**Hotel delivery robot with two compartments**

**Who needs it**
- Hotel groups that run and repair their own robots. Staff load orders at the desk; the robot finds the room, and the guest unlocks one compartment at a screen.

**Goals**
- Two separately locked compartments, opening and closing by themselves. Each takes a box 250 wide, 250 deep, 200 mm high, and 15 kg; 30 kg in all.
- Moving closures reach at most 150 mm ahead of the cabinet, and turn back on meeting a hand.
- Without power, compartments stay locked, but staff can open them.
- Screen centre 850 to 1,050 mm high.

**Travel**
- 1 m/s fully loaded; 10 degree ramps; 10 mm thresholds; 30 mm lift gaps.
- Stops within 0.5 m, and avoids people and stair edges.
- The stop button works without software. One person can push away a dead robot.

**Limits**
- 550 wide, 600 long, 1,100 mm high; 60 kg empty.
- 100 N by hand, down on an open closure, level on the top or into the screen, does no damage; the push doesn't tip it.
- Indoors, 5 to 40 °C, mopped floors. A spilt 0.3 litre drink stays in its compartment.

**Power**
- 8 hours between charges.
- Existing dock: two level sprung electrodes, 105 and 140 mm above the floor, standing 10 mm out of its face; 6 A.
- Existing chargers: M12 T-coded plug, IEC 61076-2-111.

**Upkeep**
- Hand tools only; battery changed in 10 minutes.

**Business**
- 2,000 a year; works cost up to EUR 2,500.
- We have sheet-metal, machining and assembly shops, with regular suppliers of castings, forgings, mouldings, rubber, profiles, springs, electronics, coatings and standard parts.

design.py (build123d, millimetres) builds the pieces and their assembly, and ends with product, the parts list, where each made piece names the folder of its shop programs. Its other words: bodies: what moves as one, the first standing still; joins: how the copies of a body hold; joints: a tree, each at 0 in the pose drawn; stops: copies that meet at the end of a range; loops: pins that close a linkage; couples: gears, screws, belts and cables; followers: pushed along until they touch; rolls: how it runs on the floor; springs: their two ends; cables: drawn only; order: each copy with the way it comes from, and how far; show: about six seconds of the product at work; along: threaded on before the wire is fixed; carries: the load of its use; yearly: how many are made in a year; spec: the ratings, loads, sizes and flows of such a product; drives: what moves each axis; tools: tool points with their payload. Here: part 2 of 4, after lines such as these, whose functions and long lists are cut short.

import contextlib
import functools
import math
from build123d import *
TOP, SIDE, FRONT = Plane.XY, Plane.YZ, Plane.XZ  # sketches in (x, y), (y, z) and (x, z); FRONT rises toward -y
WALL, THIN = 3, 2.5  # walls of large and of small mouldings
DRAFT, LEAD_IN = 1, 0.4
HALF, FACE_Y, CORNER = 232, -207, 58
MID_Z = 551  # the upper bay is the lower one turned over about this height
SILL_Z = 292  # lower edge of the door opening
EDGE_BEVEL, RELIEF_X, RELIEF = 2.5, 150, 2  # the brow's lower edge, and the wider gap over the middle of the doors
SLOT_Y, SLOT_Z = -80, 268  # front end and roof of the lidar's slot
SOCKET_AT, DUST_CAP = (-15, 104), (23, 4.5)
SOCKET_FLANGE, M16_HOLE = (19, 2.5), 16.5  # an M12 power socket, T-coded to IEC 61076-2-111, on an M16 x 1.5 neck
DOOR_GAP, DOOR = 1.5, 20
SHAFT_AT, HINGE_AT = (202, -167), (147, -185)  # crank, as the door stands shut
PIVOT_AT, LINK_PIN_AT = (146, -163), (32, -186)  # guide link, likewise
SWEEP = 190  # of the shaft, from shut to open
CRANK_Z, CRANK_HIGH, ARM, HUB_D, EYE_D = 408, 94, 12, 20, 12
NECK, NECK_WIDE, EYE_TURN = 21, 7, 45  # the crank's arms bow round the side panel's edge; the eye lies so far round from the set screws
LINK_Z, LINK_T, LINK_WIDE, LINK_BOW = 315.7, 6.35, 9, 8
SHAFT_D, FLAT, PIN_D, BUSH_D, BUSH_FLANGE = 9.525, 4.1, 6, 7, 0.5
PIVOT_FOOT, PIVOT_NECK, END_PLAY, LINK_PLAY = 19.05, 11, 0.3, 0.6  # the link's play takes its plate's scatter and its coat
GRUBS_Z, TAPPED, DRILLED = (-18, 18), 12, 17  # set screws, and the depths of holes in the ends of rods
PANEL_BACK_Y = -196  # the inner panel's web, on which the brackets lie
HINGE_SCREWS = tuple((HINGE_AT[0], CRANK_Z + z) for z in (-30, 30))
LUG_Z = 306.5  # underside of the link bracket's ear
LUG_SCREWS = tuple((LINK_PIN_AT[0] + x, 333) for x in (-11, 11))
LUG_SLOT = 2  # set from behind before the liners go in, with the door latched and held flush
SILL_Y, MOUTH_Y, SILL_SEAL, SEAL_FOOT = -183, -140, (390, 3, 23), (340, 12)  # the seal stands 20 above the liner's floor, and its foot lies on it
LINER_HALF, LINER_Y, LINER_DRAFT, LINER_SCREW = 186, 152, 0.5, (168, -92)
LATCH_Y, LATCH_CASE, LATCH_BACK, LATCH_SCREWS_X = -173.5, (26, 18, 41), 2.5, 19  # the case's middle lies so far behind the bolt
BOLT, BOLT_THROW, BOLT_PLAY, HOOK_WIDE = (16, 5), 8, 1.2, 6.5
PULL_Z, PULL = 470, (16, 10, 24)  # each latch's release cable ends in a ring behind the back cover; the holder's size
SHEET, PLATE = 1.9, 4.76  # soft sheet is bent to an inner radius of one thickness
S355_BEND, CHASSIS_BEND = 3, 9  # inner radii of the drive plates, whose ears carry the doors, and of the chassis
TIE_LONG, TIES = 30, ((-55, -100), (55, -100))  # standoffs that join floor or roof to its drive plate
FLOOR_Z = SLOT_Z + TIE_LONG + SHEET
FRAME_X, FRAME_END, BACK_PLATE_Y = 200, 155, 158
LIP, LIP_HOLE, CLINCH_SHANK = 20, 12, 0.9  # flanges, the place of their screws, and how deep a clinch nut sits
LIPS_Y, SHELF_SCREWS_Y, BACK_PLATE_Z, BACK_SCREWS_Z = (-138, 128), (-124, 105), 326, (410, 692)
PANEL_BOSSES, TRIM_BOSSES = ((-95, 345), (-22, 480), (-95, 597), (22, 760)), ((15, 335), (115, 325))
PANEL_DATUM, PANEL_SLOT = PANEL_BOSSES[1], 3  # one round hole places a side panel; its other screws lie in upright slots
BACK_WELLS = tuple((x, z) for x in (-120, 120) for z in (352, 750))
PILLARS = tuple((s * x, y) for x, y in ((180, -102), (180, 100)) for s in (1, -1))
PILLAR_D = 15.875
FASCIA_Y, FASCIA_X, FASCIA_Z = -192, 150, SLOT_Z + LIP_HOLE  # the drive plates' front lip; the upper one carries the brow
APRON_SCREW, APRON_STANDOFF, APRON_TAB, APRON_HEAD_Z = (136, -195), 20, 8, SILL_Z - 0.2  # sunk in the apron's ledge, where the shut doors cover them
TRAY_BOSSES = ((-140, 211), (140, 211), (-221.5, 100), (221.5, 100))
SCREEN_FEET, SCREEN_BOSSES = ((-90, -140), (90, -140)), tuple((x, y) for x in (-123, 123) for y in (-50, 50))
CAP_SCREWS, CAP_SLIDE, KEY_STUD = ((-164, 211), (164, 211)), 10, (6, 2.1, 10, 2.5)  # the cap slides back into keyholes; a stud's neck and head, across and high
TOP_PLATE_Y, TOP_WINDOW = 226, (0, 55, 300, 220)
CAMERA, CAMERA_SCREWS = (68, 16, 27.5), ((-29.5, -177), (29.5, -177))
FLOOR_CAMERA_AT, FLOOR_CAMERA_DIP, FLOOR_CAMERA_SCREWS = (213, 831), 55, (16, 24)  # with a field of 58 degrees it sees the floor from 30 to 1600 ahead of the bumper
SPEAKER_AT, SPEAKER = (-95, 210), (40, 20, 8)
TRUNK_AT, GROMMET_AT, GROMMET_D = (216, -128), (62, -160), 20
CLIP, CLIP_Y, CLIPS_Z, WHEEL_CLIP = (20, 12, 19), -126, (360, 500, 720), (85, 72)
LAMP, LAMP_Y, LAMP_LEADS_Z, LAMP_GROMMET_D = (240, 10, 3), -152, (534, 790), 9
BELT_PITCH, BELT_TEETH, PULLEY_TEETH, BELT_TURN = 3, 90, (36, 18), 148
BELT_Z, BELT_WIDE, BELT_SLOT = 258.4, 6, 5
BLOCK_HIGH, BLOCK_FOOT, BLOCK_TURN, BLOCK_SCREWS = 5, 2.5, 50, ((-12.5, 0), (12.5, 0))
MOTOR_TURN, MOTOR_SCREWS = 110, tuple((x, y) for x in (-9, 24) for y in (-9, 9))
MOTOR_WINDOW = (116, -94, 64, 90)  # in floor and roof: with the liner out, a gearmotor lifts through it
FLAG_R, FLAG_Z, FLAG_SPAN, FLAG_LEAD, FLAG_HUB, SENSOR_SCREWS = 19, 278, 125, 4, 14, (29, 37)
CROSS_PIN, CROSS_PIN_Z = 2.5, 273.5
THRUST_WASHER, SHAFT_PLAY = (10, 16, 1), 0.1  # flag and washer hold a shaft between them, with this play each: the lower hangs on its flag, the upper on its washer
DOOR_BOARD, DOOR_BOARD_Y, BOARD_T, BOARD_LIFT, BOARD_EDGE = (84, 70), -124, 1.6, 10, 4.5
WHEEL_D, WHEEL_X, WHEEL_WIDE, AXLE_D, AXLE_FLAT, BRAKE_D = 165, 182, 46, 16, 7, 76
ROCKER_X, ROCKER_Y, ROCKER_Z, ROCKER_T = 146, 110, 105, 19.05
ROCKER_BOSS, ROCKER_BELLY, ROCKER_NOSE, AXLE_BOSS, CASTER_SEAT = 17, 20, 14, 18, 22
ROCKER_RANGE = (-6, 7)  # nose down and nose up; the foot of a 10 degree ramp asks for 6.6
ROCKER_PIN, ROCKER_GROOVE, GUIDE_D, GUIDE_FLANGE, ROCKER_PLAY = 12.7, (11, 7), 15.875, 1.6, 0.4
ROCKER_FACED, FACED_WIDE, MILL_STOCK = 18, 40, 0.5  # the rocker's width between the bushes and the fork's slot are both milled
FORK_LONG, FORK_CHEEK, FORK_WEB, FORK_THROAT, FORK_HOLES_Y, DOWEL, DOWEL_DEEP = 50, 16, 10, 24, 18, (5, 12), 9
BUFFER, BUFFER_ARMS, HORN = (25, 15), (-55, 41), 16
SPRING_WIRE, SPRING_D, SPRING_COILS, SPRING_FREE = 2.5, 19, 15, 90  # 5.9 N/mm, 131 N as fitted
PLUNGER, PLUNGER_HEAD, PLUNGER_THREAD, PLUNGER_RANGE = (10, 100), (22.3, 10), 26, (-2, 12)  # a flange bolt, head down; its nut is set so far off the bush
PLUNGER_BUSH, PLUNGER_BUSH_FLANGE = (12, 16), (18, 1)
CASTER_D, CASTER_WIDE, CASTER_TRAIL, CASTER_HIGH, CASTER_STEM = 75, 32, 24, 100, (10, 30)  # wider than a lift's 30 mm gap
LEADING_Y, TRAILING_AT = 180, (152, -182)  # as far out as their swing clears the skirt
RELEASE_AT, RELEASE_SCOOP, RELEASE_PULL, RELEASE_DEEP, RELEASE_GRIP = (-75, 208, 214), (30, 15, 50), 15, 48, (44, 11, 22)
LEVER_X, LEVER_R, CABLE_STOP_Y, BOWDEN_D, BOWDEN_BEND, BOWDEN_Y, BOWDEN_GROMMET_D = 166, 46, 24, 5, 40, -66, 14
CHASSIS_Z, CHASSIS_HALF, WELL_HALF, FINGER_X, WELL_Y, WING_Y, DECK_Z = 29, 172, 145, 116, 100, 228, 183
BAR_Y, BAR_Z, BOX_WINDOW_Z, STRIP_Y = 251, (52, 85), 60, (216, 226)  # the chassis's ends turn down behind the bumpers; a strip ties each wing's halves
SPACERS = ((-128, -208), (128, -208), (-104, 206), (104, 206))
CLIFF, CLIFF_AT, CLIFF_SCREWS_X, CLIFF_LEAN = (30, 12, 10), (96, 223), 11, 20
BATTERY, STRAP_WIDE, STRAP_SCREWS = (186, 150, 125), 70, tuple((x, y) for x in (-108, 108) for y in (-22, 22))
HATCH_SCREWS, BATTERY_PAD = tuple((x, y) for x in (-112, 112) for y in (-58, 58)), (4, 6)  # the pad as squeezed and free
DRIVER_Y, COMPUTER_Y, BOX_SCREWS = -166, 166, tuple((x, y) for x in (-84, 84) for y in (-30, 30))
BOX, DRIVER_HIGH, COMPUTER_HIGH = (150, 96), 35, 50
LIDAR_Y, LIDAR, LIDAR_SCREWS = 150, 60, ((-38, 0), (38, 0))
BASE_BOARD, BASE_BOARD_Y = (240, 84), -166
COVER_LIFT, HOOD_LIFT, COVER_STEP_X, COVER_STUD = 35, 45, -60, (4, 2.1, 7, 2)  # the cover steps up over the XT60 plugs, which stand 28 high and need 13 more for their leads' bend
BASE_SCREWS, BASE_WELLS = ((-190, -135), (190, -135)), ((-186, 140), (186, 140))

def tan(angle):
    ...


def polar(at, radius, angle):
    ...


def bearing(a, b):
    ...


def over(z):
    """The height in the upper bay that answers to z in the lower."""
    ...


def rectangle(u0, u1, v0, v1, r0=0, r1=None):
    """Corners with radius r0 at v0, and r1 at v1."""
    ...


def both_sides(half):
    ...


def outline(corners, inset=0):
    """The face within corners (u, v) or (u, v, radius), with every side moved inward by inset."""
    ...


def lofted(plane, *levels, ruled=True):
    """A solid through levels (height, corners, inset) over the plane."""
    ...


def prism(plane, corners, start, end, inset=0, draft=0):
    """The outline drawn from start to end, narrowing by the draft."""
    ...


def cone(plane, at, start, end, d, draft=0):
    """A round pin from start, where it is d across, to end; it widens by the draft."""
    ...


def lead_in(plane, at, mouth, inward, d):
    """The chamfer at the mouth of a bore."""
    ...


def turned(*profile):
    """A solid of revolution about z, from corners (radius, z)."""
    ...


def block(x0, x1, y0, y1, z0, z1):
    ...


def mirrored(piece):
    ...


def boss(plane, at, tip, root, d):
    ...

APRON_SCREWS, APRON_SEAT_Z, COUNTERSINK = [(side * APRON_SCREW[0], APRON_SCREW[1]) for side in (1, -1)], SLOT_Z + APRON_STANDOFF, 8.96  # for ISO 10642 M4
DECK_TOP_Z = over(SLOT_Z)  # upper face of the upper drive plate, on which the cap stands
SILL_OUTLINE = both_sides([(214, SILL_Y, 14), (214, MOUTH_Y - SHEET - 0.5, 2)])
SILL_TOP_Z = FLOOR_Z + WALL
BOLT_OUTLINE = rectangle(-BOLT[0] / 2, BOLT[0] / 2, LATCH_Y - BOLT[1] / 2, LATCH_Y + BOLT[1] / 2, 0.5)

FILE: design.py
def make_sill():
    with BuildPart() as part:
        add(prism(TOP, SILL_OUTLINE, SILL_Z + 0.8, SILL_TOP_Z, 0, DRAFT))
        add(prism(TOP, both_sides([(230, SILL_Y + 2.2), (230, 0)]), SILL_Z - 1, FLOOR_Z, 0, DRAFT), mode=Mode.SUBTRACT)
        for (x, y), d in ((PIVOT_AT, PIVOT_FOOT + 1), (SHAFT_AT, SHAFT_D + 2)):
            add([cone(TOP, (side * x, y), FLOOR_Z - 1, SILL_TOP_Z + 1, d) for side in (1, -1)], mode=Mode.SUBTRACT)
        add(prism(TOP, BOLT_OUTLINE, FLOOR_Z - 1, SILL_TOP_Z + 1, -0.8), mode=Mode.SUBTRACT)
    return part.part


# Door linkage

CRANK, LINK = math.dist(SHAFT_AT, HINGE_AT), math.dist(PIVOT_AT, LINK_PIN_AT)
CRANK_EYE = polar((0, 0), CRANK, EYE_TURN)
EAR_Z = CRANK_HIGH / 2 + BUSH_FLANGE + END_PLAY
PULLEY_GRUB, PULLEY_HUB = 6.6, 9.3  # from the belt's middle
SHAFT_Z = (BELT_Z - PULLEY_HUB, MID_Z - 0.5)
SHAFT_FLATS = [(z - 5, z + 5) for z in (BELT_Z - PULLEY_GRUB, *(CRANK_Z + z for z in GRUBS_Z))]
PIN_LONG, PIN_GROOVE, CLIP_GROOVE = 2 * (EAR_Z + SHEET) + 3, 2 * (EAR_Z + SHEET) + END_PLAY, 0.75  # for an E-clip DIN 6799 4


def linkage(turn):
    """Hinge, link pin and the door's angle when the shaft has turned so far from shut."""
    hinge, door = polar(SHAFT_AT, CRANK, bearing(SHAFT_AT, HINGE_AT) + turn), math.dist(HINGE_AT, LINK_PIN_AT)
    span = math.dist(hinge, PIVOT_AT)
    way = bearing(hinge, PIVOT_AT) + math.degrees(math.acos((door**2 + span**2 - LINK**2) / (2 * door * span)))
    return hinge, polar(hinge, door, way), (way - bearing(HINGE_AT, LINK_PIN_AT) + 180) % 360 - 180


def bowed_bar(end, bow, wide, first_d, second_d):
    """Two eyes, at the origin and at end, joined by an arc that bows to the right."""
    with BuildSketch() as sketch:
        with BuildLine():
            SagittaArc((0, 0), end, -bow)
        trace(line_width=wide)
        Circle(first_d / 2)
        with Locations(end):
            Circle(second_d / 2)
        fillet([v for v in sketch.vertices() if min(abs(math.dist((v.X, v.Y), at) - d / 2) for at, d in (((0, 0), first_d), (end, second_d))) < 1e-4
                and sum(e.geom_type == GeomType.CIRCLE and abs(e.radius - d / 2) < 1e-4 for d in {first_d, second_d} for e in sketch.edges() if v in e.vertices()) == 1], 2)
    return sketch.sketch


GAP_X, GAP_HALF = HUB_D / 2 - 0.5, CRANK_HIGH / 2 - ARM  # between the crank's arms


def crank_section():
    with BuildSketch() as sketch:
        add(bowed_bar(CRANK_EYE, NECK, NECK_WIDE, HUB_D, EYE_D))
        Circle(SHAFT_D / 2 + 0.13, mode=Mode.SUBTRACT)
    return sketch.sketch


def make_crank():
    with BuildPart() as part:
        extrude(crank_section(), amount=CRANK_HIGH / 2, both=True)
        add(block(GAP_X, 80, -50, 70, -GAP_HALF, GAP_HALF), mode=Mode.SUBTRACT)
        add([cone(TOP, CRANK_EYE, -CRANK_HIGH, CRANK_HIGH, BUSH_D), *(cone(SIDE, (0, z), 0, HUB_D, 4) for z in GRUBS_Z)], mode=Mode.SUBTRACT)
        add([lead_in(TOP, CRANK_EYE, s * CRANK_HIGH / 2, -s, BUSH_D) for s in (1, -1)], mode=Mode.SUBTRACT)
    return part.part


def make_guide_link():
    with BuildPart() as part:
        extrude(bowed_bar((LINK, 0), LINK_BOW, LINK_WIDE, 13, 13), amount=LINK_T / 2, both=True)
        with Locations((0, 0, LINK_T / 2), (LINK, 0, LINK_T / 2)):
            Hole(BUSH_D / 2)
        add([lead_in(TOP, (x, 0), s * LINK_T / 2, -s, BUSH_D) for x in (0, LINK) for s in (1, -1)], mode=Mode.SUBTRACT)
    return part.part


def rod_end(d, thread, tapped=TAPPED, drilled=DRILLED):
    """The section of a chamfered end with its tapped hole."""
    core = {4: 3.3, 5: 4.2}[thread] / 2
    return [(0, drilled), (core, drilled - core / tan(59)), (core, tapped), (thread / 2, tapped), (thread / 2, 0), (d / 2 - 0.5, 0), (d / 2, 0.5)]


def make_door_shaft():
    low, top = SHAFT_Z
    r, long = SHAFT_D / 2, top - low
    with BuildPart() as part:
        add(turned((0, 0), (r - 0.5, 0), (r, 0.5), (r, long - 0.5), (r - 0.5, long), (0, long)))
        add(cone(SIDE, (0, CROSS_PIN_Z - low), -SHAFT_D, SHAFT_D, CROSS_PIN), mode=Mode.SUBTRACT)
        add([block(FLAT, r + 1, -r, r, z0 - low, z1 - low) for z0, z1 in SHAFT_FLATS], mode=Mode.SUBTRACT)
    return part.part


PIN_SHANK, PIN_HEAD, CLIP_D = PIN_D - 0.05, (7.938, 1.5), 4


def make_hinge_pin():
    r, (head_d, head) = PIN_SHANK / 2, PIN_HEAD
    with BuildPart() as part:
        add(turned((0, head), (head_d / 2, head), (head_d / 2, 0), (r, 0), (r, -PIN_GROOVE), (CLIP_D / 2, -PIN_GROOVE), (CLIP_D / 2, -PIN_GROOVE - CLIP_GROOVE), (r, -PIN_GROOVE - CLIP_GROOVE), (r, 0.5 - PIN_LONG), (r - 0.5, -PIN_LONG), (0, -PIN_LONG)))
    return part.part


LINK_SEAT_Z = LINK_Z - LINK_T / 2 - BUSH_FLANGE
JOURNAL = BUSH_FLANGE + LINK_T + LINK_PLAY  # from the shoulder to the clip
JOURNAL_LONG = JOURNAL + CLIP_GROOVE + 1.5
PIVOT_SHOULDER, PIVOT_TAPPED, PIVOT_DRILLED = LINK_SEAT_Z - FLOOR_Z, 7.5, 11
LINK_PIN_SHOULDER, LINK_PIN_TAPPED, LINK_PIN_DRILLED = LINK_SEAT_Z - LUG_Z - SHEET, 7.2, 9.4


def journal(shoulder):
    """The section of a pin for the guide link, with the groove for its clip."""
    r, root, groove, tip = PIN_SHANK / 2, CLIP_D / 2, shoulder + JOURNAL, shoulder + JOURNAL_LONG
    return [(PIVOT_NECK / 2, shoulder), (r, shoulder), (r, groove), (root, groove), (root, groove + CLIP_GROOVE), (r, groove + CLIP_GROOVE), (r, tip - 0.3), (r - 0.3, tip), (0, tip)]


def make_pivot_post():
    """The guide link turns on it; its foot lies flush in the sill."""
    foot = PIVOT_FOOT / 2
    with BuildPart() as part:
        add(turned(*rod_end(PIVOT_FOOT, 5, PIVOT_TAPPED, PIVOT_DRILLED), (foot, WALL - 0.3), (foot - 0.3, WALL), (PIVOT_NECK / 2, WALL), *journal(PIVOT_SHOULDER)))
    return part.part


def make_link_pin():
    """Stands on the link bracket, and carries the door's end of the guide link."""
    with BuildPart() as part:
        add(turned(*rod_end(PIVOT_NECK, 4, LINK_PIN_TAPPED, LINK_PIN_DRILLED), *journal(LINK_PIN_SHOULDER)))
    return part.part


def make_bearing_block():
    """Plain bearing of a door shaft."""
    reach, bore = BLOCK_SCREWS[1][0] + 3.8, SHAFT_D + 0.25
    with BuildPart() as part:
        add(prism(TOP, [(-reach, -4, 3), (0, -11, 10), (reach, -4, 3), (reach, 4, 3), (0, 11, 10), (-reach, 4, 3)], 0, BLOCK_FOOT, 0, DRAFT))
        add(boss(TOP, (0, 0), BLOCK_HIGH, BLOCK_FOOT - 1, 15))
        add([cone(TOP, (0, 0), -1, BLOCK_HIGH + 1, bore), lead_in(TOP, (0, 0), BLOCK_HIGH, -1, bore), *(cone(TOP, at, -1, BLOCK_HIGH, 3.4) for at in BLOCK_SCREWS)], mode=Mode.SUBTRACT)
    return part.part


FLAG_TURN = bearing(SHAFT_AT, HINGE_AT) % 360 - EYE_TURN + 90  # square to the shaft's flats, as the door stands shut
SENSOR_TURNS = (FLAG_TURN - FLAG_SPAN / 2, FLAG_TURN + FLAG_SPAN / 2 + SWEEP - 360)
FLAG_PIN, FLAG_LONG = FLAG_Z - CROSS_PIN_Z, FLAG_Z - SLOT_Z - SHAFT_PLAY  # from the vane's middle


def flag_moulding():
    with BuildPart() as part:
        with BuildSketch(TOP.offset(-1)):
            Circle(FLAG_R)
            add(outline([(0, 0), polar((0, 0), 60, -FLAG_SPAN / 2 - FLAG_LEAD), (60, 0), polar((0, 0), 60, FLAG_SPAN / 2 + FLAG_LEAD)]), mode=Mode.INTERSECT)
            Circle(FLAG_HUB / 2 + 0.3)
        extrude(amount=2)
        add(boss(TOP, (0, 0), FLAG_LONG, 0, FLAG_HUB))
        add(boss(TOP, (0, 0), 12, -2, SHAFT_D + 0.15), mode=Mode.SUBTRACT)
    return part.part


def make_flag():
    """One of the shaft's two thrust collars. Its vane enters one light gate as the door shuts and the other as it opens."""
    with BuildPart() as part:
        add(flag_moulding())
        add(cone(FRONT, (0, FLAG_PIN), -FLAG_HUB, FLAG_HUB, CROSS_PIN + 0.1), mode=Mode.SUBTRACT)
    return part.part


# Sheet metal


def lip(start, end, out, up, high=LIP, t=SHEET, corner=3, r=SHEET):
    """A bend and its leg. It leaves the sheet's outer face along start to end, going out, and turns up."""
    start, run = Vector(start), Vector(end) - Vector(start)
    section = Plane(start, out, Vector(out).cross(Vector(up)))
    with BuildSketch() as bend:
        with Locations((0, r + t)):
            Circle(r + t)
            Circle(r, mode=Mode.SUBTRACT)
        Rectangle(r + t, r + t, align=Align.MIN, mode=Mode.INTERSECT)
    leg = Plane(start + Vector(out) * r, run, run.cross(Vector(up)))
    return [Solid.extrude(section * bend.face(), run), Solid.extrude(leg * outline(rectangle(0, run.length, r + t, high, 0, corner)), Vector(out) * t)]


def board_holes(size, y=0):
    columns = (-1, 0, 1) if size == BASE_BOARD else (-1, 1)
    return [(i * (size[0] / 2 - BOARD_EDGE), y + j * (size[1] / 2 - BOARD_EDGE)) for i in columns for j in (-1, 1)]


def around(at, turn, points):
    """Points given about at, with their x along turn."""
    return [polar(polar(at, x, turn), y, turn + 90) for x, y in points]


def pair(points):
    return [(side * x, y) for side in (1, -1) for x, y in points]


def side_lips(r=SHEET):
    """The two flanges by which a plate on z = 0 is screwed between the side frames, and the holes for their nuts."""
    x = FRAME_X - SHEET - r
    lips = [solid for s in (1, -1) for solid in lip((s * x, LIPS_Y[0], 0), (s * x, LIPS_Y[1], 0), (s, 0, 0), (0, 0, 1), r=r)]
    return lips, [cone(SIDE, (y, LIP_HOLE), -FRAME_X - 1, FRAME_X + 1, 5.4) for y in SHELF_SCREWS_Y]


PITCH_D = [teeth * BELT_PITCH / math.pi for teeth in PULLEY_TEETH]
BELT_FREE = BELT_TEETH * BELT_PITCH - math.pi * sum(PITCH_D) / 2
BELT_SPAN = (BELT_FREE + math.sqrt(BELT_FREE**2 - 2 * (PITCH_D[0] - PITCH_D[1]) ** 2)) / 4
MOTOR_AT = polar(SHAFT_AT, BELT_SPAN, BELT_TURN)
BLOCK_HOLES = around(SHAFT_AT, BLOCK_TURN, BLOCK_SCREWS)
SENSOR_HOLES = [polar(SHAFT_AT, r, turn) for turn in SENSOR_TURNS for r in SENSOR_SCREWS]
EAR_Y = MOUTH_Y - SHEET - 1  # the ears reach round the side frames to the door shafts


LATCH_SCREWS = pair([(LATCH_SCREWS_X, LATCH_Y)])


def drive_plate(end_y, end_r, lip_half):
    """Carries the two door drives and the latch of one bay."""
    front, edge = FASCIA_Y + S355_BEND, FRAME_X - SHEET - S355_BEND
    lips, nuts = side_lips(S355_BEND)
    with BuildPart() as part:
        with BuildSketch():
            add(outline(both_sides([(215, front, 23), (215, EAR_Y, 3), (edge, EAR_Y, 3), (edge, end_y, end_r)])))
            for d, places in ((FLAG_HUB + 1.5, pair([SHAFT_AT])), (4.2, pair(BLOCK_HOLES + SENSOR_HOLES) + LATCH_SCREWS), (4.2, board_holes(DOOR_BOARD, DOOR_BOARD_Y)), (4.5, TIES), (8 + BELT_SLOT, pair([MOTOR_AT])), (GROMMET_D, pair([GROMMET_AT]))):
                with Locations(*places):
                    Circle(d / 2, mode=Mode.SUBTRACT)
            for side in (1, -1):
                with Locations(*((side * x, y) for x, y in around(MOTOR_AT, MOTOR_TURN, MOTOR_SCREWS))):
                    SlotCenterToCenter(BELT_SLOT, 3.2, rotation=side * BELT_TURN, mode=Mode.SUBTRACT)  # to fit and tension the belt
            with Locations((0, LATCH_Y + LATCH_BACK)):
                RectangleRounded(LATCH_CASE[0] + 0.6, LATCH_CASE[1] + 0.6, 1, mode=Mode.SUBTRACT)
        extrude(amount=SHEET)
        add([*lips, *lip((-lip_half, front, 0), (lip_half, front, 0), (0, -1, 0), (0, 0, 1), LIP - RELIEF, r=S355_BEND)])
        add(nuts, mode=Mode.SUBTRACT)
    return part.part


def make_drive_plate():
    """The lower one, which stands on the pillars. Two tabs beside its front lip carry the apron's standoffs."""
    with BuildPart() as part:
        add(drive_plate(BACK_PLATE_Y + 14, 25, APRON_SCREW[0] - 2 * APRON_TAB))
        with BuildSketch():
            add([outline(rectangle(x - APRON_TAB - 2, x + APRON_TAB + 2, y - APRON_TAB, FASCIA_Y + 10, 4, 0)) for x, y in APRON_SCREWS])
        extrude(amount=SHEET)
        add([cone(TOP, at, -1, SHEET + 1, d) for places, d in ((PILLARS, 5.5), (APRON_SCREWS, 7.1)) for at in places], mode=Mode.SUBTRACT)
    return part.part


def floor_camera_screws():
    """Their y and z."""
    return [polar(FLOOR_CAMERA_AT, depth, 180 - FLOOR_CAMERA_DIP) for depth in FLOOR_CAMERA_SCREWS]


def make_top_plate():
    """The upper drive plate, drawn turned over. It carries the cap in four keyholes, both cameras and the loudspeaker."""
    ear, ear_y = CAMERA[0] / 2 + SHEET + S355_BEND, (188, 214)
    neck, _, head, _ = KEY_STUD
    with BuildPart() as part:
        add(drive_plate(TOP_PLATE_Y, 45, FASCIA_X + 10))
        add([cone(FRONT, (x, LIP_HOLE), -FASCIA_Y - 1, -FASCIA_Y + 4, 4.5) for x in (-FASCIA_X, FASCIA_X)], mode=Mode.SUBTRACT)
        with BuildSketch():
            add(outline(rectangle(-ear, ear, ear_y[0] - 8, TOP_PLATE_Y + 5, 3, 0)))
            with Locations(TOP_WINDOW[:2]):
                RectangleRounded(*TOP_WINDOW[2:], 20)
            with Locations((-SPEAKER_AT[0], SPEAKER_AT[1])):
                RectangleRounded(SPEAKER[0] - 8, SPEAKER[1] - 8, 3)
            with Locations(*((x, y - CAP_SLIDE / 2) for x, y in PILLARS)):
                SlotCenterToCenter(CAP_SLIDE, neck + 0.5, rotation=90)
            for d, places in ((head + 1, [(x, y - CAP_SLIDE) for x, y in PILLARS]), (5.5, CAP_SCREWS), (19, TRAY_BOSSES[:2]), (4.2, CAMERA_SCREWS)):
                with Locations(*places):
                    Circle(d / 2)
        extrude(amount=SHEET, mode=Mode.SUBTRACT)
        add([solid for s in (1, -1) for solid in lip((s * ear, ear_y[0], SHEET), (s * ear, ear_y[1], SHEET), (-s, 0, 0), (0, 0, -1), 25, r=S355_BEND)])
        add([cone(SIDE, (y, DECK_TOP_Z - z), -ear, ear, 3.4) for y, z in floor_camera_screws()], mode=Mode.SUBTRACT)
    return part.part


SHELF_FRONT_Y = SILL_Y + 2.6


def shelf(*patterns):
    """A sheet between the side frames, with the door shafts' holes and further ones by diameter and places."""
    edge = FRAME_X - 2 * SHEET
    lips, nuts = side_lips()
    with BuildPart() as part:
        with BuildSketch():
            add(outline(both_sides([(214.5, SHELF_FRONT_Y, 13), (214.5, EAR_Y, 3), (edge, EAR_Y, 2), (edge, BACK_PLATE_Y - 2, 6)])))
            for d, places in ((SHAFT_D + 2, pair([SHAFT_AT])), *patterns):
                with Locations(*places):
                    Circle(d / 2, mode=Mode.SUBTRACT)
        extrude(amount=SHEET)
        add(lips)
        add(nuts, mode=Mode.SUBTRACT)
    return part.part


def drive_shelf(*patterns):
    """The shelf over a drive plate. Its slot takes the pull on the latch's bolt."""
    with BuildPart() as part:
        add(shelf((5.5, pair([PIVOT_AT])), (7.1, TIES), *patterns))
        with BuildSketch():
            add(outline(BOLT_OUTLINE, -0.4))
            with Locations(*pair([MOTOR_WINDOW[:2]])):
                RectangleRounded(*MOTOR_WINDOW[2:], 6)
        extrude(amount=SHEET, mode=Mode.SUBTRACT)
    return part.part


def make_shelf():
    """Floor of the lower bay. The pillars' screws pass through it."""
    return drive_shelf((5.4, pair([LINER_SCREW])), (11, PILLARS))


def make_middle_shelf():
    """Drawn turned over."""
    return shelf((5.4, pair([LINER_SCREW])), (3.4, pair(BLOCK_HOLES)))


def make_roof():
    """Drawn turned over."""
    return drive_shelf()


FRAME_SCREWS_Z = (SLOT_Z + LIP_HOLE, FLOOR_Z - SHEET + LIP_HOLE, MID_Z + SHEET / 2 - LIP_HOLE)
BACK_SCREWS_Y = BACK_PLATE_Y + SHEET - LIP_HOLE


def make_side_frame():
    """The right one; turned over, the left."""
    front = MOUTH_Y + SHEET
    turnable = lambda places: [(y, h) for y, z in places for h in (z, over(z))]
    with BuildPart() as part:
        with BuildSketch(SIDE.offset(FRAME_X)):
            add(outline(rectangle(front, FRAME_END, SLOT_Z, over(SLOT_Z), 3)))
            with Locations(*turnable([*((y, z) for y in SHELF_SCREWS_Y for z in FRAME_SCREWS_Z), (BACK_SCREWS_Y, BACK_SCREWS_Z[0]), PANEL_DATUM, *TRIM_BOSSES])):
                Circle(2.25, mode=Mode.SUBTRACT)
            with Locations(*turnable([at for at in PANEL_BOSSES if at != PANEL_DATUM])):
                SlotCenterToCenter(PANEL_SLOT, 4.7, rotation=90, mode=Mode.SUBTRACT)
            with Locations(*turnable([(66, 440)])):
                RectangleRounded(116, 150, 15, mode=Mode.SUBTRACT)
            with Locations(*turnable([(-78, 425)])):
                RectangleRounded(76, 116, 15, mode=Mode.SUBTRACT)
        extrude(amount=SHEET)
        add(lip((FRAME_X, front, SILL_Z - 6), (FRAME_X, front, over(SILL_Z - 6)), (0, -1, 0), (1, 0, 0), HALF - FRAME_X - 6))
        add([cone(FRONT, at, -MOUTH_Y - 1, -MOUTH_Y + 4, LAMP_GROMMET_D) for at in turnable([(TRUNK_AT[0], z) for z in LAMP_LEADS_Z])], mode=Mode.SUBTRACT)
    return part.part


def make_back_plate():
    """Braces the frame and carries the back cover."""
    x, y, low, top = FRAME_X - 2 * SHEET, BACK_PLATE_Y + SHEET, BACK_PLATE_Z, over(BACK_PLATE_Z)
    with BuildPart() as part:
        with BuildSketch(FRONT.offset(-y)):
            add(outline(rectangle(-x, x, low, top, 3)))
            with Locations(*BACK_WELLS):
                Circle(2.7, mode=Mode.SUBTRACT)
            with Locations((0, MID_Z)), GridLocations(170, 180, 2, 2):
                RectangleRounded(130, 150, 20, mode=Mode.SUBTRACT)
        extrude(amount=SHEET)
        add([solid for s in (1, -1) for solid in lip((s * x, y, low + 6), (s * x, y, top - 6), (s, 0, 0), (0, -1, 0))])
        add([cone(SIDE, (BACK_SCREWS_Y, z), -FRAME_X - 1, FRAME_X + 1, 5.4) for z in BACK_SCREWS_Z], mode=Mode.SUBTRACT)
    return part.part


def make_hinge_bracket():
    """Its web lies on y = 0, and its ears take the crank between them."""
    half, reach, z = 11, HINGE_AT[1] - PANEL_BACK_Y, EAR_Z - SHEET
    with BuildPart() as part:
        add(prism(FRONT, rectangle(-half, half, -z, z), 0, -SHEET))
        add([solid for s in (1, -1) for solid in lip((-half, 0, s * z), (half, 0, s * z), (0, 0, s), (0, 1, 0), reach + 7, corner=7)])
        add([cone(TOP, (0, reach), -CRANK_HIGH, CRANK_HIGH, PIN_D), *(cone(FRONT, (0, at[1] - CRANK_Z), 1, -3, 4.5) for at in HINGE_SCREWS)], mode=Mode.SUBTRACT)
    return part.part


def make_link_bracket_a():
    """Its web lies on y = 0, and its ear on z = 0. The ear runs on as the hook that the latch's bolt catches."""
    half, reach, root = 20, LINK_PIN_AT[1] - PANEL_BACK_Y, 2 * SHEET
    tip, stem, catch = DOOR_GAP - LINK_PIN_AT[0], BOLT[0] / 2 + 1 - LINK_PIN_AT[0], LATCH_Y + BOLT[1] / 2 + BOLT_PLAY - PANEL_BACK_Y
    with BuildPart() as part:
        add(prism(FRONT, rectangle(stem, half, root, LUG_SCREWS[0][1] + 8 - LUG_Z, 0, 3), 0, -SHEET))
        add(lip((stem, 0, root), (half, 0, root), (0, 0, -1), (0, 1, 0))[0])
        with BuildSketch():
            add(outline([(stem, root), (half, root), (half, reach + 8, 8), (stem + 11, reach + 8, 5), (stem + 11, catch + HOOK_WIDE, 5), (tip, catch + HOOK_WIDE, 2), (tip, catch, 0.5), (stem, catch, 1)]))
            with Locations((0, reach)):
                Circle(2.1, mode=Mode.SUBTRACT)
        extrude(amount=SHEET)
        with BuildSketch(FRONT), Locations(*((x - LINK_PIN_AT[0], z - LUG_Z) for x, z in LUG_SCREWS)):
            SlotCenterToCenter(LUG_SLOT, 4.5)
        extrude(amount=-SHEET, mode=Mode.SUBTRACT)
    return part.part


def make_link_bracket_b():
    return mirrored(make_link_bracket_a())


def make_screen_plate():
    """Spreads the load of the screen's two screws over its foot."""
    with BuildPart() as part:
        with BuildSketch():
            RectangleRounded(2 * SCREEN_FEET[1][0] + 30, 44, 6)
            Circle(15, mode=Mode.SUBTRACT)
            with Locations(*((x, 0) for x, _ in SCREEN_FEET)):
                Circle(2.7, mode=Mode.SUBTRACT)
        extrude(amount=SHEET)
    return part.part


# Chassis and running gear

WELL_Z, WING_Z, BOX_FOOT_Z, AXLE_Z, UNDER_DECK = CHASSIS_Z + PLATE, CASTER_HIGH + PLATE, CASTER_HIGH - 2, WHEEL_D / 2, DECK_Z - PLATE
BOX_HOLES = [(x, y + middle) for middle in (DRIVER_Y, COMPUTER_Y) for x, y in BOX_SCREWS]
CLIFFS = [(side * CLIFF_AT[0], end * CLIFF_AT[1]) for end in (-1, 1) for side in (-1, 1)]
CLIFF_HOLES = [(x + k * CLIFF_SCREWS_X, y) for x, y in CLIFFS for k in (-1, 1)]
LIDAR_HOLES = [(x, y + LIDAR_Y) for x, y in LIDAR_SCREWS]
SPACER_LONG, PILLAR_LONG = UNDER_DECK - WING_Z, SLOT_Z - DECK_Z
FORK_SLOT = ROCKER_FACED + 2 * GUIDE_FLANGE + ROCKER_PLAY
FORK_WIDE = FORK_SLOT + 2 * FORK_CHEEK
FORK_SCREWS, FORK_DOWELS = (pair([((FORK_SLOT + FORK_CHEEK) / 2, y) for y in row]) for row in ((-FORK_HOLES_Y, FORK_HOLES_Y), (0,)))
BUFFERS = pair([(ROCKER_X, ROCKER_Y + arm) for arm in BUFFER_ARMS])
PLUNGERS, BOWDEN_HOLES = pair([(ROCKER_X, 0)]), pair([(LEVER_X, BOWDEN_Y)])
SPRING_Z = AXLE_Z + AXLE_BOSS + PLUNGER_HEAD[1]
SPRING_FITTED = UNDER_DECK - SPRING_Z


def over_forks(points):
    return pair([(ROCKER_X + x, ROCKER_Y + y) for x, y in points])


def hat_section(inner, low, top, end, t=SHEET, r=SHEET):
    """The section of a sheet with a sunk middle: inner is its half width, low and top are its underside's heights."""
    return both_sides([(inner + t, low, r + t), (inner + t, top, r), (end, top), (end, top + t), (inner, top + t, r + t), (inner, low + t, r)])


def make_chassis():
    """A well for the battery between two wings, whose ends turn down behind the bumpers. Battery, driver, computer and lidar go in from below."""
    r, t, gap = CHASSIS_BEND, PLATE, BOX[0] / 2 + 1.5
    section = [(WELL_Y + t, CHASSIS_Z, r + t), (WELL_Y + t, CASTER_HIGH, r), (BAR_Y - t, CASTER_HIGH, r), (BAR_Y - t, BAR_Z[0]), (BAR_Y, BAR_Z[0]), (BAR_Y, WING_Z, r + t), (WELL_Y, WING_Z, r + t), (WELL_Y, WELL_Z, r)]
    plan = [(FINGER_X, -300), (FINGER_X, -WING_Y, 5), (CHASSIS_HALF, -WING_Y, 25), (CHASSIS_HALF, -155, 15), (WELL_HALF, -125, 15), (WELL_HALF, 52, 15), (FINGER_X, 82, 15), (FINGER_X, 300)]
    with BuildPart() as part:
        add(prism(SIDE, both_sides(section), -CHASSIS_HALF - 1, CHASSIS_HALF + 1))
        add(prism(TOP, both_sides(plan), 0, WING_Z + 1), mode=Mode.INTERSECT)
        add(prism(FRONT, rectangle(-gap, gap, BOX_WINDOW_Z, WING_Z + 1, 6, 0), -STRIP_Y[0], STRIP_Y[0]), mode=Mode.SUBTRACT)  # the openings run through the bends
        add([prism(FRONT, rectangle(-gap, gap, BAR_Z[1], WING_Z + 1, 6, 0), end * STRIP_Y[1], end * (BAR_Y + 1)) for end in (1, -1)], mode=Mode.SUBTRACT)
        with BuildSketch():
            for d, places in ((CASTER_STEM[0] + 0.5, pair([TRAILING_AT])), (5.5, SPACERS), (6.4, HATCH_SCREWS), (5.4, BOX_HOLES), (4.2, CLIFF_HOLES)):
                with Locations(*places):
                    Circle(d / 2)
            RectangleRounded(BATTERY[0] + 6, BATTERY[1] + 8, 3)
            RectangleRounded(2 * STRAP_SCREWS[-1][0] + 26, STRAP_WIDE + 6, 3)
        extrude(amount=WING_Z + 1, mode=Mode.SUBTRACT)
    return part.part

def make_battery_tray():
    """Shuts the chassis's hatch; its lips keep the battery from sliding."""
    half, y, lip_x = HATCH_SCREWS[-1][0] + 9, BATTERY[1] / 2 + 1 - SHEET, BATTERY[0] / 2 - 4
    with BuildPart() as part:
        with BuildSketch():
            RectangleRounded(2 * half, 2 * y, 6)
            with Locations(*HATCH_SCREWS, *STRAP_SCREWS):
                Circle(2.75, mode=Mode.SUBTRACT)
        extrude(amount=SHEET)
        add([solid for s in (1, -1) for solid in lip((-lip_x, s * y, 0), (lip_x, s * y, 0), (0, s, 0), (0, 0, 1))])
    return part.part


STRAP_HIGH = BATTERY[2] + BATTERY_PAD[0]


def make_battery_strap():
    """Drawn on its back: its pad lies on z = 0."""
    with BuildPart() as part:
        add(prism(FRONT, hat_section(BATTERY[0] / 2 + 1, -SHEET, STRAP_HIGH - SHEET, STRAP_SCREWS[-1][0] + 10), -STRAP_WIDE / 2, STRAP_WIDE / 2))
        add([cone(TOP, at, STRAP_HIGH - 5, STRAP_HIGH + 1, 6.4) for at in STRAP_SCREWS], mode=Mode.SUBTRACT)
    return part.part


DECK_WINDOWS = ((0, -108, 220, 26), (0, 90, 60, 26))


def make_deck():
    """Carries the cabinet on its pillars, and hands the weight to the rockers' forks and springs and the trailing spacers. It is notched over the wheels."""
    with BuildPart() as part:
        with BuildSketch():
            RectangleRounded(410, 440, 70)
            for d, places in ((5.5, [*PILLARS, *SPACERS, *over_forks(FORK_SCREWS)]), (DOWEL[0] + 0.1, over_forks(FORK_DOWELS)), (8.7, BUFFERS), (PLUNGER_BUSH[0], PLUNGERS), (BOWDEN_GROMMET_D, BOWDEN_HOLES),
                              (5.4, BASE_SCREWS + BASE_WELLS), (4.2, board_holes(BASE_BOARD, BASE_BOARD_Y) + LIDAR_HOLES)):
                with Locations(*places):
                    Circle(d / 2, mode=Mode.SUBTRACT)
            for x, y, length, width in (*DECK_WINDOWS, (0, -10, 190, 110), (0, LIDAR_Y, LIDAR + 2, LIDAR + 2), *((side * (WHEEL_X + WHEEL_WIDE / 2), 0, WHEEL_WIDE + 6, WHEEL_D / 2) for side in (1, -1))):
                with Locations((x, y)):
                    RectangleRounded(length, width, 9, mode=Mode.SUBTRACT)
        extrude(amount=PLATE)
    return part.part


def cover_posts(row):
    """Place and height of the posts along the base board's front edge (row -1) or its rear edge (1)."""
    return [(x, y, HOOD_LIFT if x < COVER_STEP_X else COVER_LIFT) for x, y in board_holes(BASE_BOARD) if y * row > 0]


def make_splash_cover():
    """Sheds what drips from the bays past the base board. Its slots slide under three studs, so three screws at its front edge free it."""
    (x, y), step, rise, t = (size / 2 + 3 for size in BASE_BOARD), COVER_STEP_X, HOOD_LIFT - COVER_LIFT, SHEET
    section = [(-x, rise), (step, rise, t), (step, 0, 2 * t), (x, 0), (x, t), (step + t, t, t), (step + t, rise + t, 2 * t), (-x, rise + t)]
    plan = [(-x, 3 - y, 4), (step + 20, 3 - y), (step + 26, -y), (x, -y, 6), (x, y, 4), (-x, y, 4)]
    with BuildPart() as part:
        add(prism(FRONT, section, -y, y))
        add(prism(TOP, plan, -1, rise + t + 1), mode=Mode.INTERSECT)
        with BuildSketch():
            with Locations(*(post[:2] for post in cover_posts(-1))):
                Circle(1.7)
            with Locations(*((post[0], post[1] + 5) for post in cover_posts(1))):
                SlotCenterToCenter(11, COVER_STUD[0] + 0.5, rotation=90)
        extrude(amount=rise + t, mode=Mode.SUBTRACT)
    return part.part


def tapped_rod(d, long, thread):
    """A rod with a tapped hole in each end."""
    half = rod_end(d, thread)
    with BuildPart() as part:
        add(turned(*half, *((x, long - z) for x, z in reversed(half))))
    return part.part


def make_pillar():
    return tapped_rod(PILLAR_D, PILLAR_LONG, 5)


def make_deck_spacer():
    return tapped_rod(PILLAR_D, SPACER_LONG, 5)


def horn(arm, angle):
    """The corners of a horn's top, which lies flat on its buffer when the rocker has turned so far."""
    high = UNDER_DECK - BUFFER[1] - ROCKER_Z
    return [(*corner, 3) for corner in around((ROCKER_Y, ROCKER_Z), -angle, [(arm + HORN / 2, high), (arm - HORN / 2, high)])]


def rocker_profile():
    """In y and z, as it is cut. The plunger bears on the flat over the axle."""
    rear, front = (horn(*stop) for stop in zip(BUFFER_ARMS, ROCKER_RANGE))
    tip, seat, nose, belly, ridge = LEADING_Y + 16, CASTER_HIGH - MILL_STOCK, CASTER_HIGH + ROCKER_NOSE, ROCKER_Z - ROCKER_BELLY, ROCKER_Z + ROCKER_BOSS
    return outline([(-AXLE_BOSS, AXLE_Z - AXLE_BOSS, AXLE_BOSS - 6), (AXLE_BOSS + 4, AXLE_Z - AXLE_BOSS, 15), (ROCKER_Y - 24, belly, 15), (ROCKER_Y + 16, belly, 20), (LEADING_Y - CASTER_SEAT - 4, seat), (tip, seat), (tip, nose, 3),
                    (LEADING_Y - 14, nose, 2), *front, (ROCKER_Y + FORK_LONG / 2 + 7, ridge, 6), (ROCKER_Y - FORK_LONG / 2 - 20, ridge, 8), *rear, (AXLE_BOSS + 16, AXLE_Z + AXLE_BOSS, 12), (-AXLE_BOSS, AXLE_Z + AXLE_BOSS, AXLE_BOSS - 6)])


ROCKER_BORES = (((0, AXLE_Z), AXLE_D, ROCKER_T), ((ROCKER_Y, ROCKER_Z), ROCKER_PIN, ROCKER_FACED))  # place, diameter and length


def rocker_blank():
    with BuildPart() as part:
        with BuildSketch(SIDE):
            add(rocker_profile())
        extrude(amount=ROCKER_T / 2, both=True)
    return part.part


def make_rocker():
    """Set screws from below hold the hub motor's axle by its flat, and the pin by its groove. Both sides are faced where the bushes run."""
    with BuildPart() as part:
        add(rocker_blank())
        add([prism(SIDE, rectangle(ROCKER_Y - FACED_WIDE / 2, ROCKER_Y + FACED_WIDE / 2, 0, UNDER_DECK), s * ROCKER_FACED / 2, s * ROCKER_T) for s in (1, -1)], mode=Mode.SUBTRACT)
        add(block(-ROCKER_T, ROCKER_T, LEADING_Y - CASTER_SEAT, LEADING_Y + CASTER_SEAT, 0, CASTER_HIGH), mode=Mode.SUBTRACT)
        for (y, z), d, long in ROCKER_BORES:
            add([cone(SIDE, (y, z), -ROCKER_T, ROCKER_T, d), lead_in(SIDE, (y, z), long / 2, -1, d), lead_in(SIDE, (y, z), -long / 2, 1, d), cone(TOP, (0, y), 0, z, 6)], mode=Mode.SUBTRACT)
        add(cone(TOP, (0, LEADING_Y), 0, UNDER_DECK, CASTER_STEM[0] + 0.2), mode=Mode.SUBTRACT)
    return part.part


FORK_HIGH, FORK_LOW = UNDER_DECK - ROCKER_Z, -GUIDE_D / 2 - 7  # from the pin to the deck, and to the cheeks' ends


def fork_section():
    """An H, with stock in its lower slot."""
    half, slot, web = FORK_WIDE / 2, FORK_SLOT / 2, FORK_THROAT + FORK_WEB
    with BuildSketch() as sketch:
        add(outline(both_sides([(slot, web, 3), (slot, FORK_HIGH, 1), (half, FORK_HIGH, 1), (half, FORK_LOW, 3), (slot - MILL_STOCK, FORK_LOW, 1.5), (slot - MILL_STOCK, FORK_THROAT - MILL_STOCK, 1)])))
    return sketch.sketch


def make_rocker_fork():
    """Drawn along its extrusion, about the pin. Its slot is milled, both bushes' seats are reamed in one pass, and two dowels square it to the deck."""
    with BuildPart() as part:
        extrude(fork_section(), amount=FORK_LONG / 2, both=True)
        add(block(-FORK_SLOT / 2, FORK_SLOT / 2, FORK_LOW - 1, FORK_THROAT, -FORK_LONG, FORK_LONG), mode=Mode.SUBTRACT)
        add([cone(SIDE, (0, 0), -FORK_WIDE, FORK_WIDE, GUIDE_D), lead_in(SIDE, (0, 0), FORK_WIDE / 2, -1, GUIDE_D)], mode=Mode.SUBTRACT)
        for x, z in FORK_SCREWS:
            add(Plane((x, FORK_HIGH, z), z_dir=(0, -1, 0)) * turned(*rod_end(6, 5)[:-2], (0, 0)), mode=Mode.SUBTRACT)
        add([cone(FRONT, at, -FORK_HIGH, DOWEL_DEEP - FORK_HIGH, DOWEL[0]) for at in FORK_DOWELS], mode=Mode.SUBTRACT)
    return part.part


def make_wheel_spring():
    with BuildPart() as part:
        with BuildSketch():
            Circle(SPRING_D / 2)
            Circle(SPRING_D / 2 - SPRING_WIRE, mode=Mode.SUBTRACT)
        extrude(amount=SPRING_FITTED)
    return part.part


ROCKER_PIN_LONG = 55


def make_rocker_pin():
    r, root, groove, half = ROCKER_PIN / 2, ROCKER_GROOVE[0] / 2, ROCKER_GROOVE[1] / 2, ROCKER_PIN_LONG / 2
    end = [(root, groove), (r, groove), (r, half - 1), (r - 1, half), (0, half)]
    with BuildPart() as part:
        add(turned(*((x, -z) for x, z in reversed(end)), *end))
    return part.part


def sleeve(inner, outer, long, flange_d=0, flange=0):
    """A tube down from z = 0, with its flange above."""
    with BuildPart() as part:
        head = [(outer / 2, 0), (flange_d / 2, 0), (flange_d / 2, flange), (inner / 2, flange)] if flange else [(outer / 2, 0), (inner / 2, 0)]
        add(turned((inner / 2, -long), (outer / 2, -long), *head))
    return part.part


STUD_D, STUD_HEAD, STUD_LONG, STUD_CHAMFER, STUD_THREAD, STUD_RELIEF = 18.5, 6, 14, 2, 5, (3.8, 2)


def make_contact_stud():
    with BuildPart() as part:
        r, major, root, relief = STUD_D / 2, STUD_THREAD / 2, STUD_RELIEF[0] / 2, STUD_RELIEF[1]
        add(turned((0, STUD_HEAD), (r - STUD_CHAMFER, STUD_HEAD), (r, STUD_HEAD - STUD_CHAMFER), (r, 0), (root, 0), (root, -relief), (major, -relief), (major, major - root - STUD_LONG), (root, -STUD_LONG), (0, -STUD_LONG)))
    return part.part


def circuit_board(size):
    with BuildPart() as part:
        with BuildSketch():
            RectangleRounded(*size, 3)
            with Locations(*board_holes(size)):
                Circle(1.6, mode=Mode.SUBTRACT)
        extrude(amount=BOARD_T)
    return part.part


def make_base_board():
    return circuit_board(BASE_BOARD)


def make_door_board():
    return circuit_board(DOOR_BOARD)


# Bought parts


def built(*solids, less=()):
    with BuildPart() as part:
        add(list(solids))
        if less:
            add(list(less), mode=Mode.SUBTRACT)
    return part.part


def hexagon(across, z0, z1):
    return prism(TOP, [polar((0, 0), across / math.sqrt(3), 60 * k) for k in range(6)], z0, z1)


def button_screw(d, long):
    r, high = min(0.95 * d, 5.25), 0.55 * d
    head = turned((0, -long), (0.38 * d, -long), (d / 2, 0.12 * d - long), (d / 2, 0), (r, 0), (r, 0.15 * high), (0.9 * r, 0.4 * high), (0.4 * r, high), (0, high))
    return built(head, less=[hexagon({3: 2, 4: 2.5, 5: 3, 6: 4}[d], 0.4 * high, high + 1)])


def pan_screw(d, long, head, high):
    body = turned((0, -long), (0.1 * d, -long), (d / 2, 0.8 * d - long), (d / 2, 0), (head / 2, 0), (head / 2, 0.45 * high), (0.3 * head, high), (0, high))
    return built(body, less=[block(-x, x, -y, y, 0.4 * high, high + 1) for x, y in ((0.25 * head, 0.4), (0.4, 0.25 * head))])


def set_screw(d, long):
    return built(turned((0, 0), (d / 2, 0), (d / 2, 0.12 * d - long), (0.38 * d, -long), (0, -long)), less=[hexagon(d / 2, -d / 2, 1)])


def nut(d, across, high):
    return built(hexagon(across, 0, high), less=[cone(TOP, (0, 0), -1, high + 1, d)])


def lock_nut(d, across, high, top):
    return built(hexagon(across, 0, high), cone(TOP, (0, 0), high, top, across - 0.5), less=[cone(TOP, (0, 0), -1, top + 1, d)])


def sunk_screw(d, long):
    return built(turned((0, -long), (0.38 * d, -long), (d / 2, 0.12 * d - long), (d / 2, -0.62 * d), (1.12 * d, 0), (0, 0)), less=[hexagon(2.5, -1.8, 1)])


def key_stud(size, d, shank, key):
    """Its shoulder bears on z = 0."""
    neck, long, head, high = size
    return built(turned((0, -shank), (0.4 * d, -shank), (d / 2, 0.1 * d - shank), (d / 2, 0), (neck / 2, 0), (neck / 2, long), (head / 2 - 0.4, long), (head / 2, long + 0.4), (head / 2, long + high), (0, long + high)),
                 less=[hexagon(key, long, long + high + 1)])


def flange_bolt():
    """Its flange bears on z = 0."""
    (d, long), (flange, high) = PLUNGER, PLUNGER_HEAD
    return built(turned((0, -long), (d / 2 - 0.6, -long), (d / 2, 0.6 - long), (d / 2, 0), (flange / 2, 0), (flange / 2, 1.5), (7, 3.5), (0, 3.5)), hexagon(15, 2, high))


def dowel():
    r, long = DOWEL[0] / 2, DOWEL[1]
    return built(turned((0, 0), (r - 0.5, 0), (r, 0.5), (r, long - 0.5), (r - 0.5, long), (0, long)))


def buffer():
    """Hangs under z = 0 by its stud."""
    r, high = BUFFER[0] / 2, BUFFER[1]
    return built(turned((0, -high), (r, -high, 2), (r, 0), (3, 0), (3, 10), (0, 10)))


def cover_post(high):
    return built(hexagon(5.5, 0, high), cone(TOP, (0, 0), -6, 0, 3), less=[cone(TOP, (0, 0), high - 8, high, 3)])


def dust_cap():
    """Plugs the charge socket, whose flange lies on z = 0."""
    (r, high), (flange_r, flange) = (DUST_CAP[0] / 2, DUST_CAP[1]), (SOCKET_FLANGE[0] / 2 + 0.3, SOCKET_FLANGE[1] + 0.1)
    return built(turned((0, high), (r, high, 2), (r, 0), (flange_r, 0), (flange_r, flange), (6.05, flange), (6.05, -1), (4.5, -1), (4.5, flange), (0, flange)))


def rubber_foot(d, high):
    return built(turned((0, 0), (d / 2, 0), (0.42 * d, -high), (0, -high)))


TERMINAL_END = (-17, 0, 2.2)


def ring_terminal():
    x, _, z = TERMINAL_END
    return built(cone(TOP, (0, 0), 0, 0.8, 9.5), block(-9, 0, -2, 2, 0, 0.8), cone(SIDE, (0, z), x, -8, 4.2), less=[cone(TOP, (0, 0), -1, 1, 5.3), cone(SIDE, (0, z), x, -9, 2.6)])


def cable_clip():
    """Stuck on z = 0; the cables run along y."""
    wide, long, high = CLIP
    return built(prism(FRONT, rectangle(-wide / 2, wide / 2, 0, high, 0, 3), -long / 2, long / 2), less=[prism(FRONT, rectangle(-wide / 2, wide / 2, 0, high, 2, 3), -long, long, 1.2), block(wide / 2 - 2, wide, -long, long, 3, 4)])


def window_grommet(length, width):
    ring = rectangle(-length / 2, length / 2, -width / 2, width / 2, 9)
    return built(prism(TOP, ring, -1.2, 0, -0.7), prism(TOP, ring, 0, PLATE), prism(TOP, ring, PLATE, PLATE + 1.2, -2.5), less=[prism(TOP, ring, -2, PLATE + 2, 1.2)])


def edge_trim():
    """Along x, over a sheet's edge at y = 0."""
    return built(prism(SIDE, [(-1.2, -2, 1.2), (6, -2), (6, 2), (-1.2, 2, 1.2)], -138, 138), less=[block(-140, 140, 0, 7, 0.1 - SHEET / 2, SHEET / 2 - 0.1)])


def e_clip():
    return built(cone(TOP, (0, 0), 0, 0.7, 9), less=[cone(TOP, (0, 0), -1, 1, 4), block(0, 6, -1.67, 1.67, -1, 1)])


AXLE_END = ROCKER_T / 2 + 11


def hub_stator():
    """Axle, brake and stator, along z from the rocker's middle. The brake's release lever stands opposite the axle's flat, with a cable stop on either hand."""
    face, rim, r, lever = ROCKER_T / 2, WHEEL_X - ROCKER_X, AXLE_D / 2 - 0.01, LEVER_X - ROCKER_X
    body = turned((4, -AXLE_END), (r - 1, -AXLE_END), (r, 1 - AXLE_END), (r, face), (13, face), (13, face + 3), (BRAKE_D / 2, face + 3, 2), (BRAKE_D / 2, rim - 1), (11, rim - 1), (11, rim + 9),
                  (54, rim + 9), (54, rim + WHEEL_WIDE - 9), (0, rim + WHEEL_WIDE - 9), (0, 0), (4, 0))
    lugs = [block(-LEVER_R - 5, -BRAKE_D / 4, y - 2, y + 2, lever - 5, lever + 5) for y in (2 - CABLE_STOP_Y, 0, CABLE_STOP_Y - 2)]
    return built(body, *lugs, less=[block(AXLE_FLAT, 9, -8, 8, -AXLE_END - 1, face - 2), cone(FRONT, (-LEVER_R, lever), -CABLE_STOP_Y, CABLE_STOP_Y, 2.5)])


RELEASE_COLLAR = (-38, -35)


def release_case():
    """Its flange lies on z = 0. It holds the handle's twist lock and a switch."""
    low, top = RELEASE_COLLAR[0] - 0.02, RELEASE_COLLAR[1] + RELEASE_PULL + 0.02
    return built(turned((4.05, 3), (10, 3), (11, 2), (11, 0), (8, 0), (8, -14), (7.5, -14), (7.5, -RELEASE_DEEP), (0, -RELEASE_DEEP), (0, low), (6.05, low), (6.05, top), (4.05, top)))


def release_handle():
    long, d, out = RELEASE_GRIP
    grip = turned((0, -long / 2), (d / 2, -long / 2, 3), (d / 2, long / 2, 3), (0, long / 2))
    return built(cone(TOP, (0, 0), *RELEASE_COLLAR, 12), cone(TOP, (0, 0), RELEASE_COLLAR[1], out, 8), Plane((0, 0, out), z_dir=(1, 0, 0)) * grip)


def hub_rotor():
    a, b, r = WHEEL_X - ROCKER_X, WHEEL_X - ROCKER_X + WHEEL_WIDE, WHEEL_D / 2
    return built(turned((11.05, a), (58, a), (60, a + 2), (r, a + 2, 12), (r, b - 2, 12), (60, b - 2), (58, b), (0, b), (0, b - 8.9), (54.5, b - 8.9), (54.5, a + 8.9), (11.05, a + 8.9)))


def caster_stem():
    r, long = CASTER_STEM[0] / 2, CASTER_STEM[1]
    return built(hexagon(22, -4, 0), turned((0, long), (r - 1, long), (r, long - 1), (r, -4), (18, -4), (18, -8), (5, -8), (5, -12.1), (8, -12.1), (8, -14), (0, -14)))


def caster_fork():
    axle = (CASTER_TRAIL, CASTER_D / 2 - CASTER_HIGH)
    cheek = [(-12, -10), (12, -10), (axle[0] + 10, axle[1] - 9, 7), (axle[0] - 7, axle[1] - 9, 7)]
    inner, outer = CASTER_WIDE / 2 + 1.5, CASTER_WIDE / 2 + 4
    return built(cone(TOP, (0, 0), -12, -8.05, 48), prism(SIDE, cheek, inner, outer), prism(SIDE, cheek, -outer, -inner), cone(SIDE, axle, -outer - 1.5, outer + 1.5, 8), less=[cone(TOP, (0, 0), -13, -7, 10.1)])


def caster_wheel():
    half, hub = CASTER_WIDE / 2, CASTER_WIDE / 2 + 1.4
    return built(turned((4.05, -hub), (12, -hub), (14, -half), (CASTER_D / 2, -half, 6), (CASTER_D / 2, half, 6), (14, half), (12, hub), (4.05, hub)))


def gearmotor_case():
    """Right-angle gearbox and motor under z = 0, about the output shaft."""
    return built(prism(TOP, rectangle(-15, 31, -16, 16, 3), -25, 0), cone(SIDE, (0, -12.6), 31, 62, 24.4),
                 less=[cone(TOP, (0, 0), -20, 1, 6.04), cone(TOP, (0, 0), -14, -8, 22), *(cone(TOP, at, -7, 1, 3) for at in MOTOR_SCREWS)])


def gearmotor_shaft():
    return built(cone(TOP, (0, 0), -19.9, 15, 5.98), cone(TOP, (0, 0), -13.9, -8.1, 21), less=[block(2.5, 4, -3, 3, 2, 16)])


def pulley(k, bore, hub_d, grub, flanges=()):
    """About the belt's middle plane, with its hub above."""
    r, half = PITCH_D[k] / 2 - 0.38, BELT_WIDE / 2 + 0.5
    grooves = [cone(TOP, polar((0, 0), r - 0.25, 360 * n / PULLEY_TEETH[k]), -half, half, 1.8) for n in range(PULLEY_TEETH[k])]
    wheel = built(cone(TOP, (0, 0), -half, half, 2 * r), less=grooves)
    return built(wheel, *(cone(TOP, (0, 0), s * half, s * (half + 1), 2 * r + 4.5) for s in flanges), cone(TOP, (0, 0), half, PULLEY_HUB, hub_d),
                 less=[cone(TOP, (0, 0), -20, 20, bore), cone(SIDE, (0, PULLEY_GRUB), 0, hub_d, grub)])


def belt():
    with BuildPart() as part:
        with BuildSketch():
            for more, mode in ((1.1, Mode.ADD), (-0.37, Mode.SUBTRACT)):
                big, small = (d / 2 + more for d in PITCH_D)
                turn = math.degrees(math.acos((big - small) / BELT_SPAN))
                with BuildLine():
                    a, b = [polar((0, 0), big, s * turn) for s in (1, -1)], [polar((BELT_SPAN, 0), small, s * turn) for s in (1, -1)]
                    ThreePointArc(a[0], (-big, 0), a[1])
                    ThreePointArc(b[0], (BELT_SPAN + small, 0), b[1])
                    Line(a[0], b[0])
                    Line(a[1], b[1])
                make_face(mode=mode)
        extrude(amount=BELT_WIDE / 2, both=True)
    return part.part


def light_gate():
    """Hangs under z = 0, along x from the shaft."""
    vane = SLOT_Z + SHEET - FLAG_Z
    return built(block(11.5, 25, -3.5, 3.5, -14, 0), block(25, 41, -3.5, 3.5, -3, 0), less=[block(11, FLAG_R + 1.5, -4, 4, vane - 2, vane + 2), *(cone(TOP, (r, 0), -4, 1, 3.3) for r in SENSOR_SCREWS)])


LATCH_TOP = FLOOR_Z - SHEET - 0.5 - SLOT_Z  # from the drive plate's outer face
BOLT_SECTION, BOLT_COLLAR = rectangle(-BOLT[0] / 2, BOLT[0] / 2, -BOLT[1] / 2, BOLT[1] / 2, 0.5), (3, 6)


def latch_case():
    """Its flange lies under z = 0."""
    wide, deep, high = LATCH_CASE
    front, back = LATCH_BACK - deep / 2, LATCH_BACK + deep / 2
    body = prism(TOP, rectangle(-wide / 2, wide / 2, front, back, 1), LATCH_TOP - high, LATCH_TOP)
    flange = prism(TOP, rectangle(-LATCH_SCREWS_X - 4, LATCH_SCREWS_X + 4, front, back, 2), -2, 0)
    guide, chamber = prism(TOP, BOLT_SECTION, BOLT_COLLAR[0], LATCH_TOP + 1, -0.05), prism(TOP, BOLT_SECTION, BOLT_COLLAR[0] - 0.02, BOLT_COLLAR[1] + BOLT_THROW + 0.02, -2.05)
    return built(body, flange, less=[guide, chamber, *(cone(TOP, (x, 0), -3, 1, 3.4) for x, _ in LATCH_SCREWS)])


def latch_bolt():
    """Drawn back flush with the sill. Once shot it is deadlocked: only the solenoid or the release cable draws it back. Its collar ends the throw."""
    tip = SILL_TOP_Z - SLOT_Z
    return built(lofted(TOP, (BOLT_COLLAR[0], BOLT_SECTION, 0), (tip - 0.5, BOLT_SECTION, 0), (tip, BOLT_SECTION, 0.5)), prism(TOP, BOLT_SECTION, *BOLT_COLLAR, -2))


def latch_pull():
    """Stuck on y = 0. The cable's sheath ends in its underside, on z = 0, and its ring stands above."""
    wide, deep, high = PULL
    ring = lambda d, reach: cone(FRONT, (0, high + 11), -deep / 2 - reach, -deep / 2 + reach, d)
    return built(prism(TOP, rectangle(-wide / 2, wide / 2, 0, deep, 0, 3), 0, high), ring(26, 1.5), less=[ring(20, 2)])


def with_sockets(case, sockets, y, z, up=1):
    """Keyed sockets (x, length) in a row on a case's top or underside."""
    shroud = lambda x, long, inset: prism(TOP, [(x - long / 2, y - 4.5), (x + long / 2, y - 4.5), (x + long / 2, y + 4.5), (x - long / 2 + 2, y + 4.5), (x - long / 2, y + 2.5)], z + up * (inset - 1), z + up * (5 + inset), inset)
    return built(case, *(shroud(*socket, 0) for socket in sockets.values()), less=[shroud(*socket, 1) for socket in sockets.values()])


def flanged_box(high, sockets):
    """A ribbed case with a mounting flange at each end. Its sockets face down, so it is plugged in from below once it is screwed on."""
    ribs = [block(-65, 65, y - 2, y + 2, high - 4, high + 1) for y in range(-36, 37, 9)]
    (x, y), flange = (size / 2 for size in BOX), BOX_SCREWS[-1][0] + 7
    case = built(block(-x, x, -y, y, 0, high), block(-flange, flange, -40, 40, 0, 2), less=[*ribs, *(cone(TOP, at, -1, 3, 4.5) for at in BOX_SCREWS)])
    return with_sockets(case, sockets, 0, 0, -1)
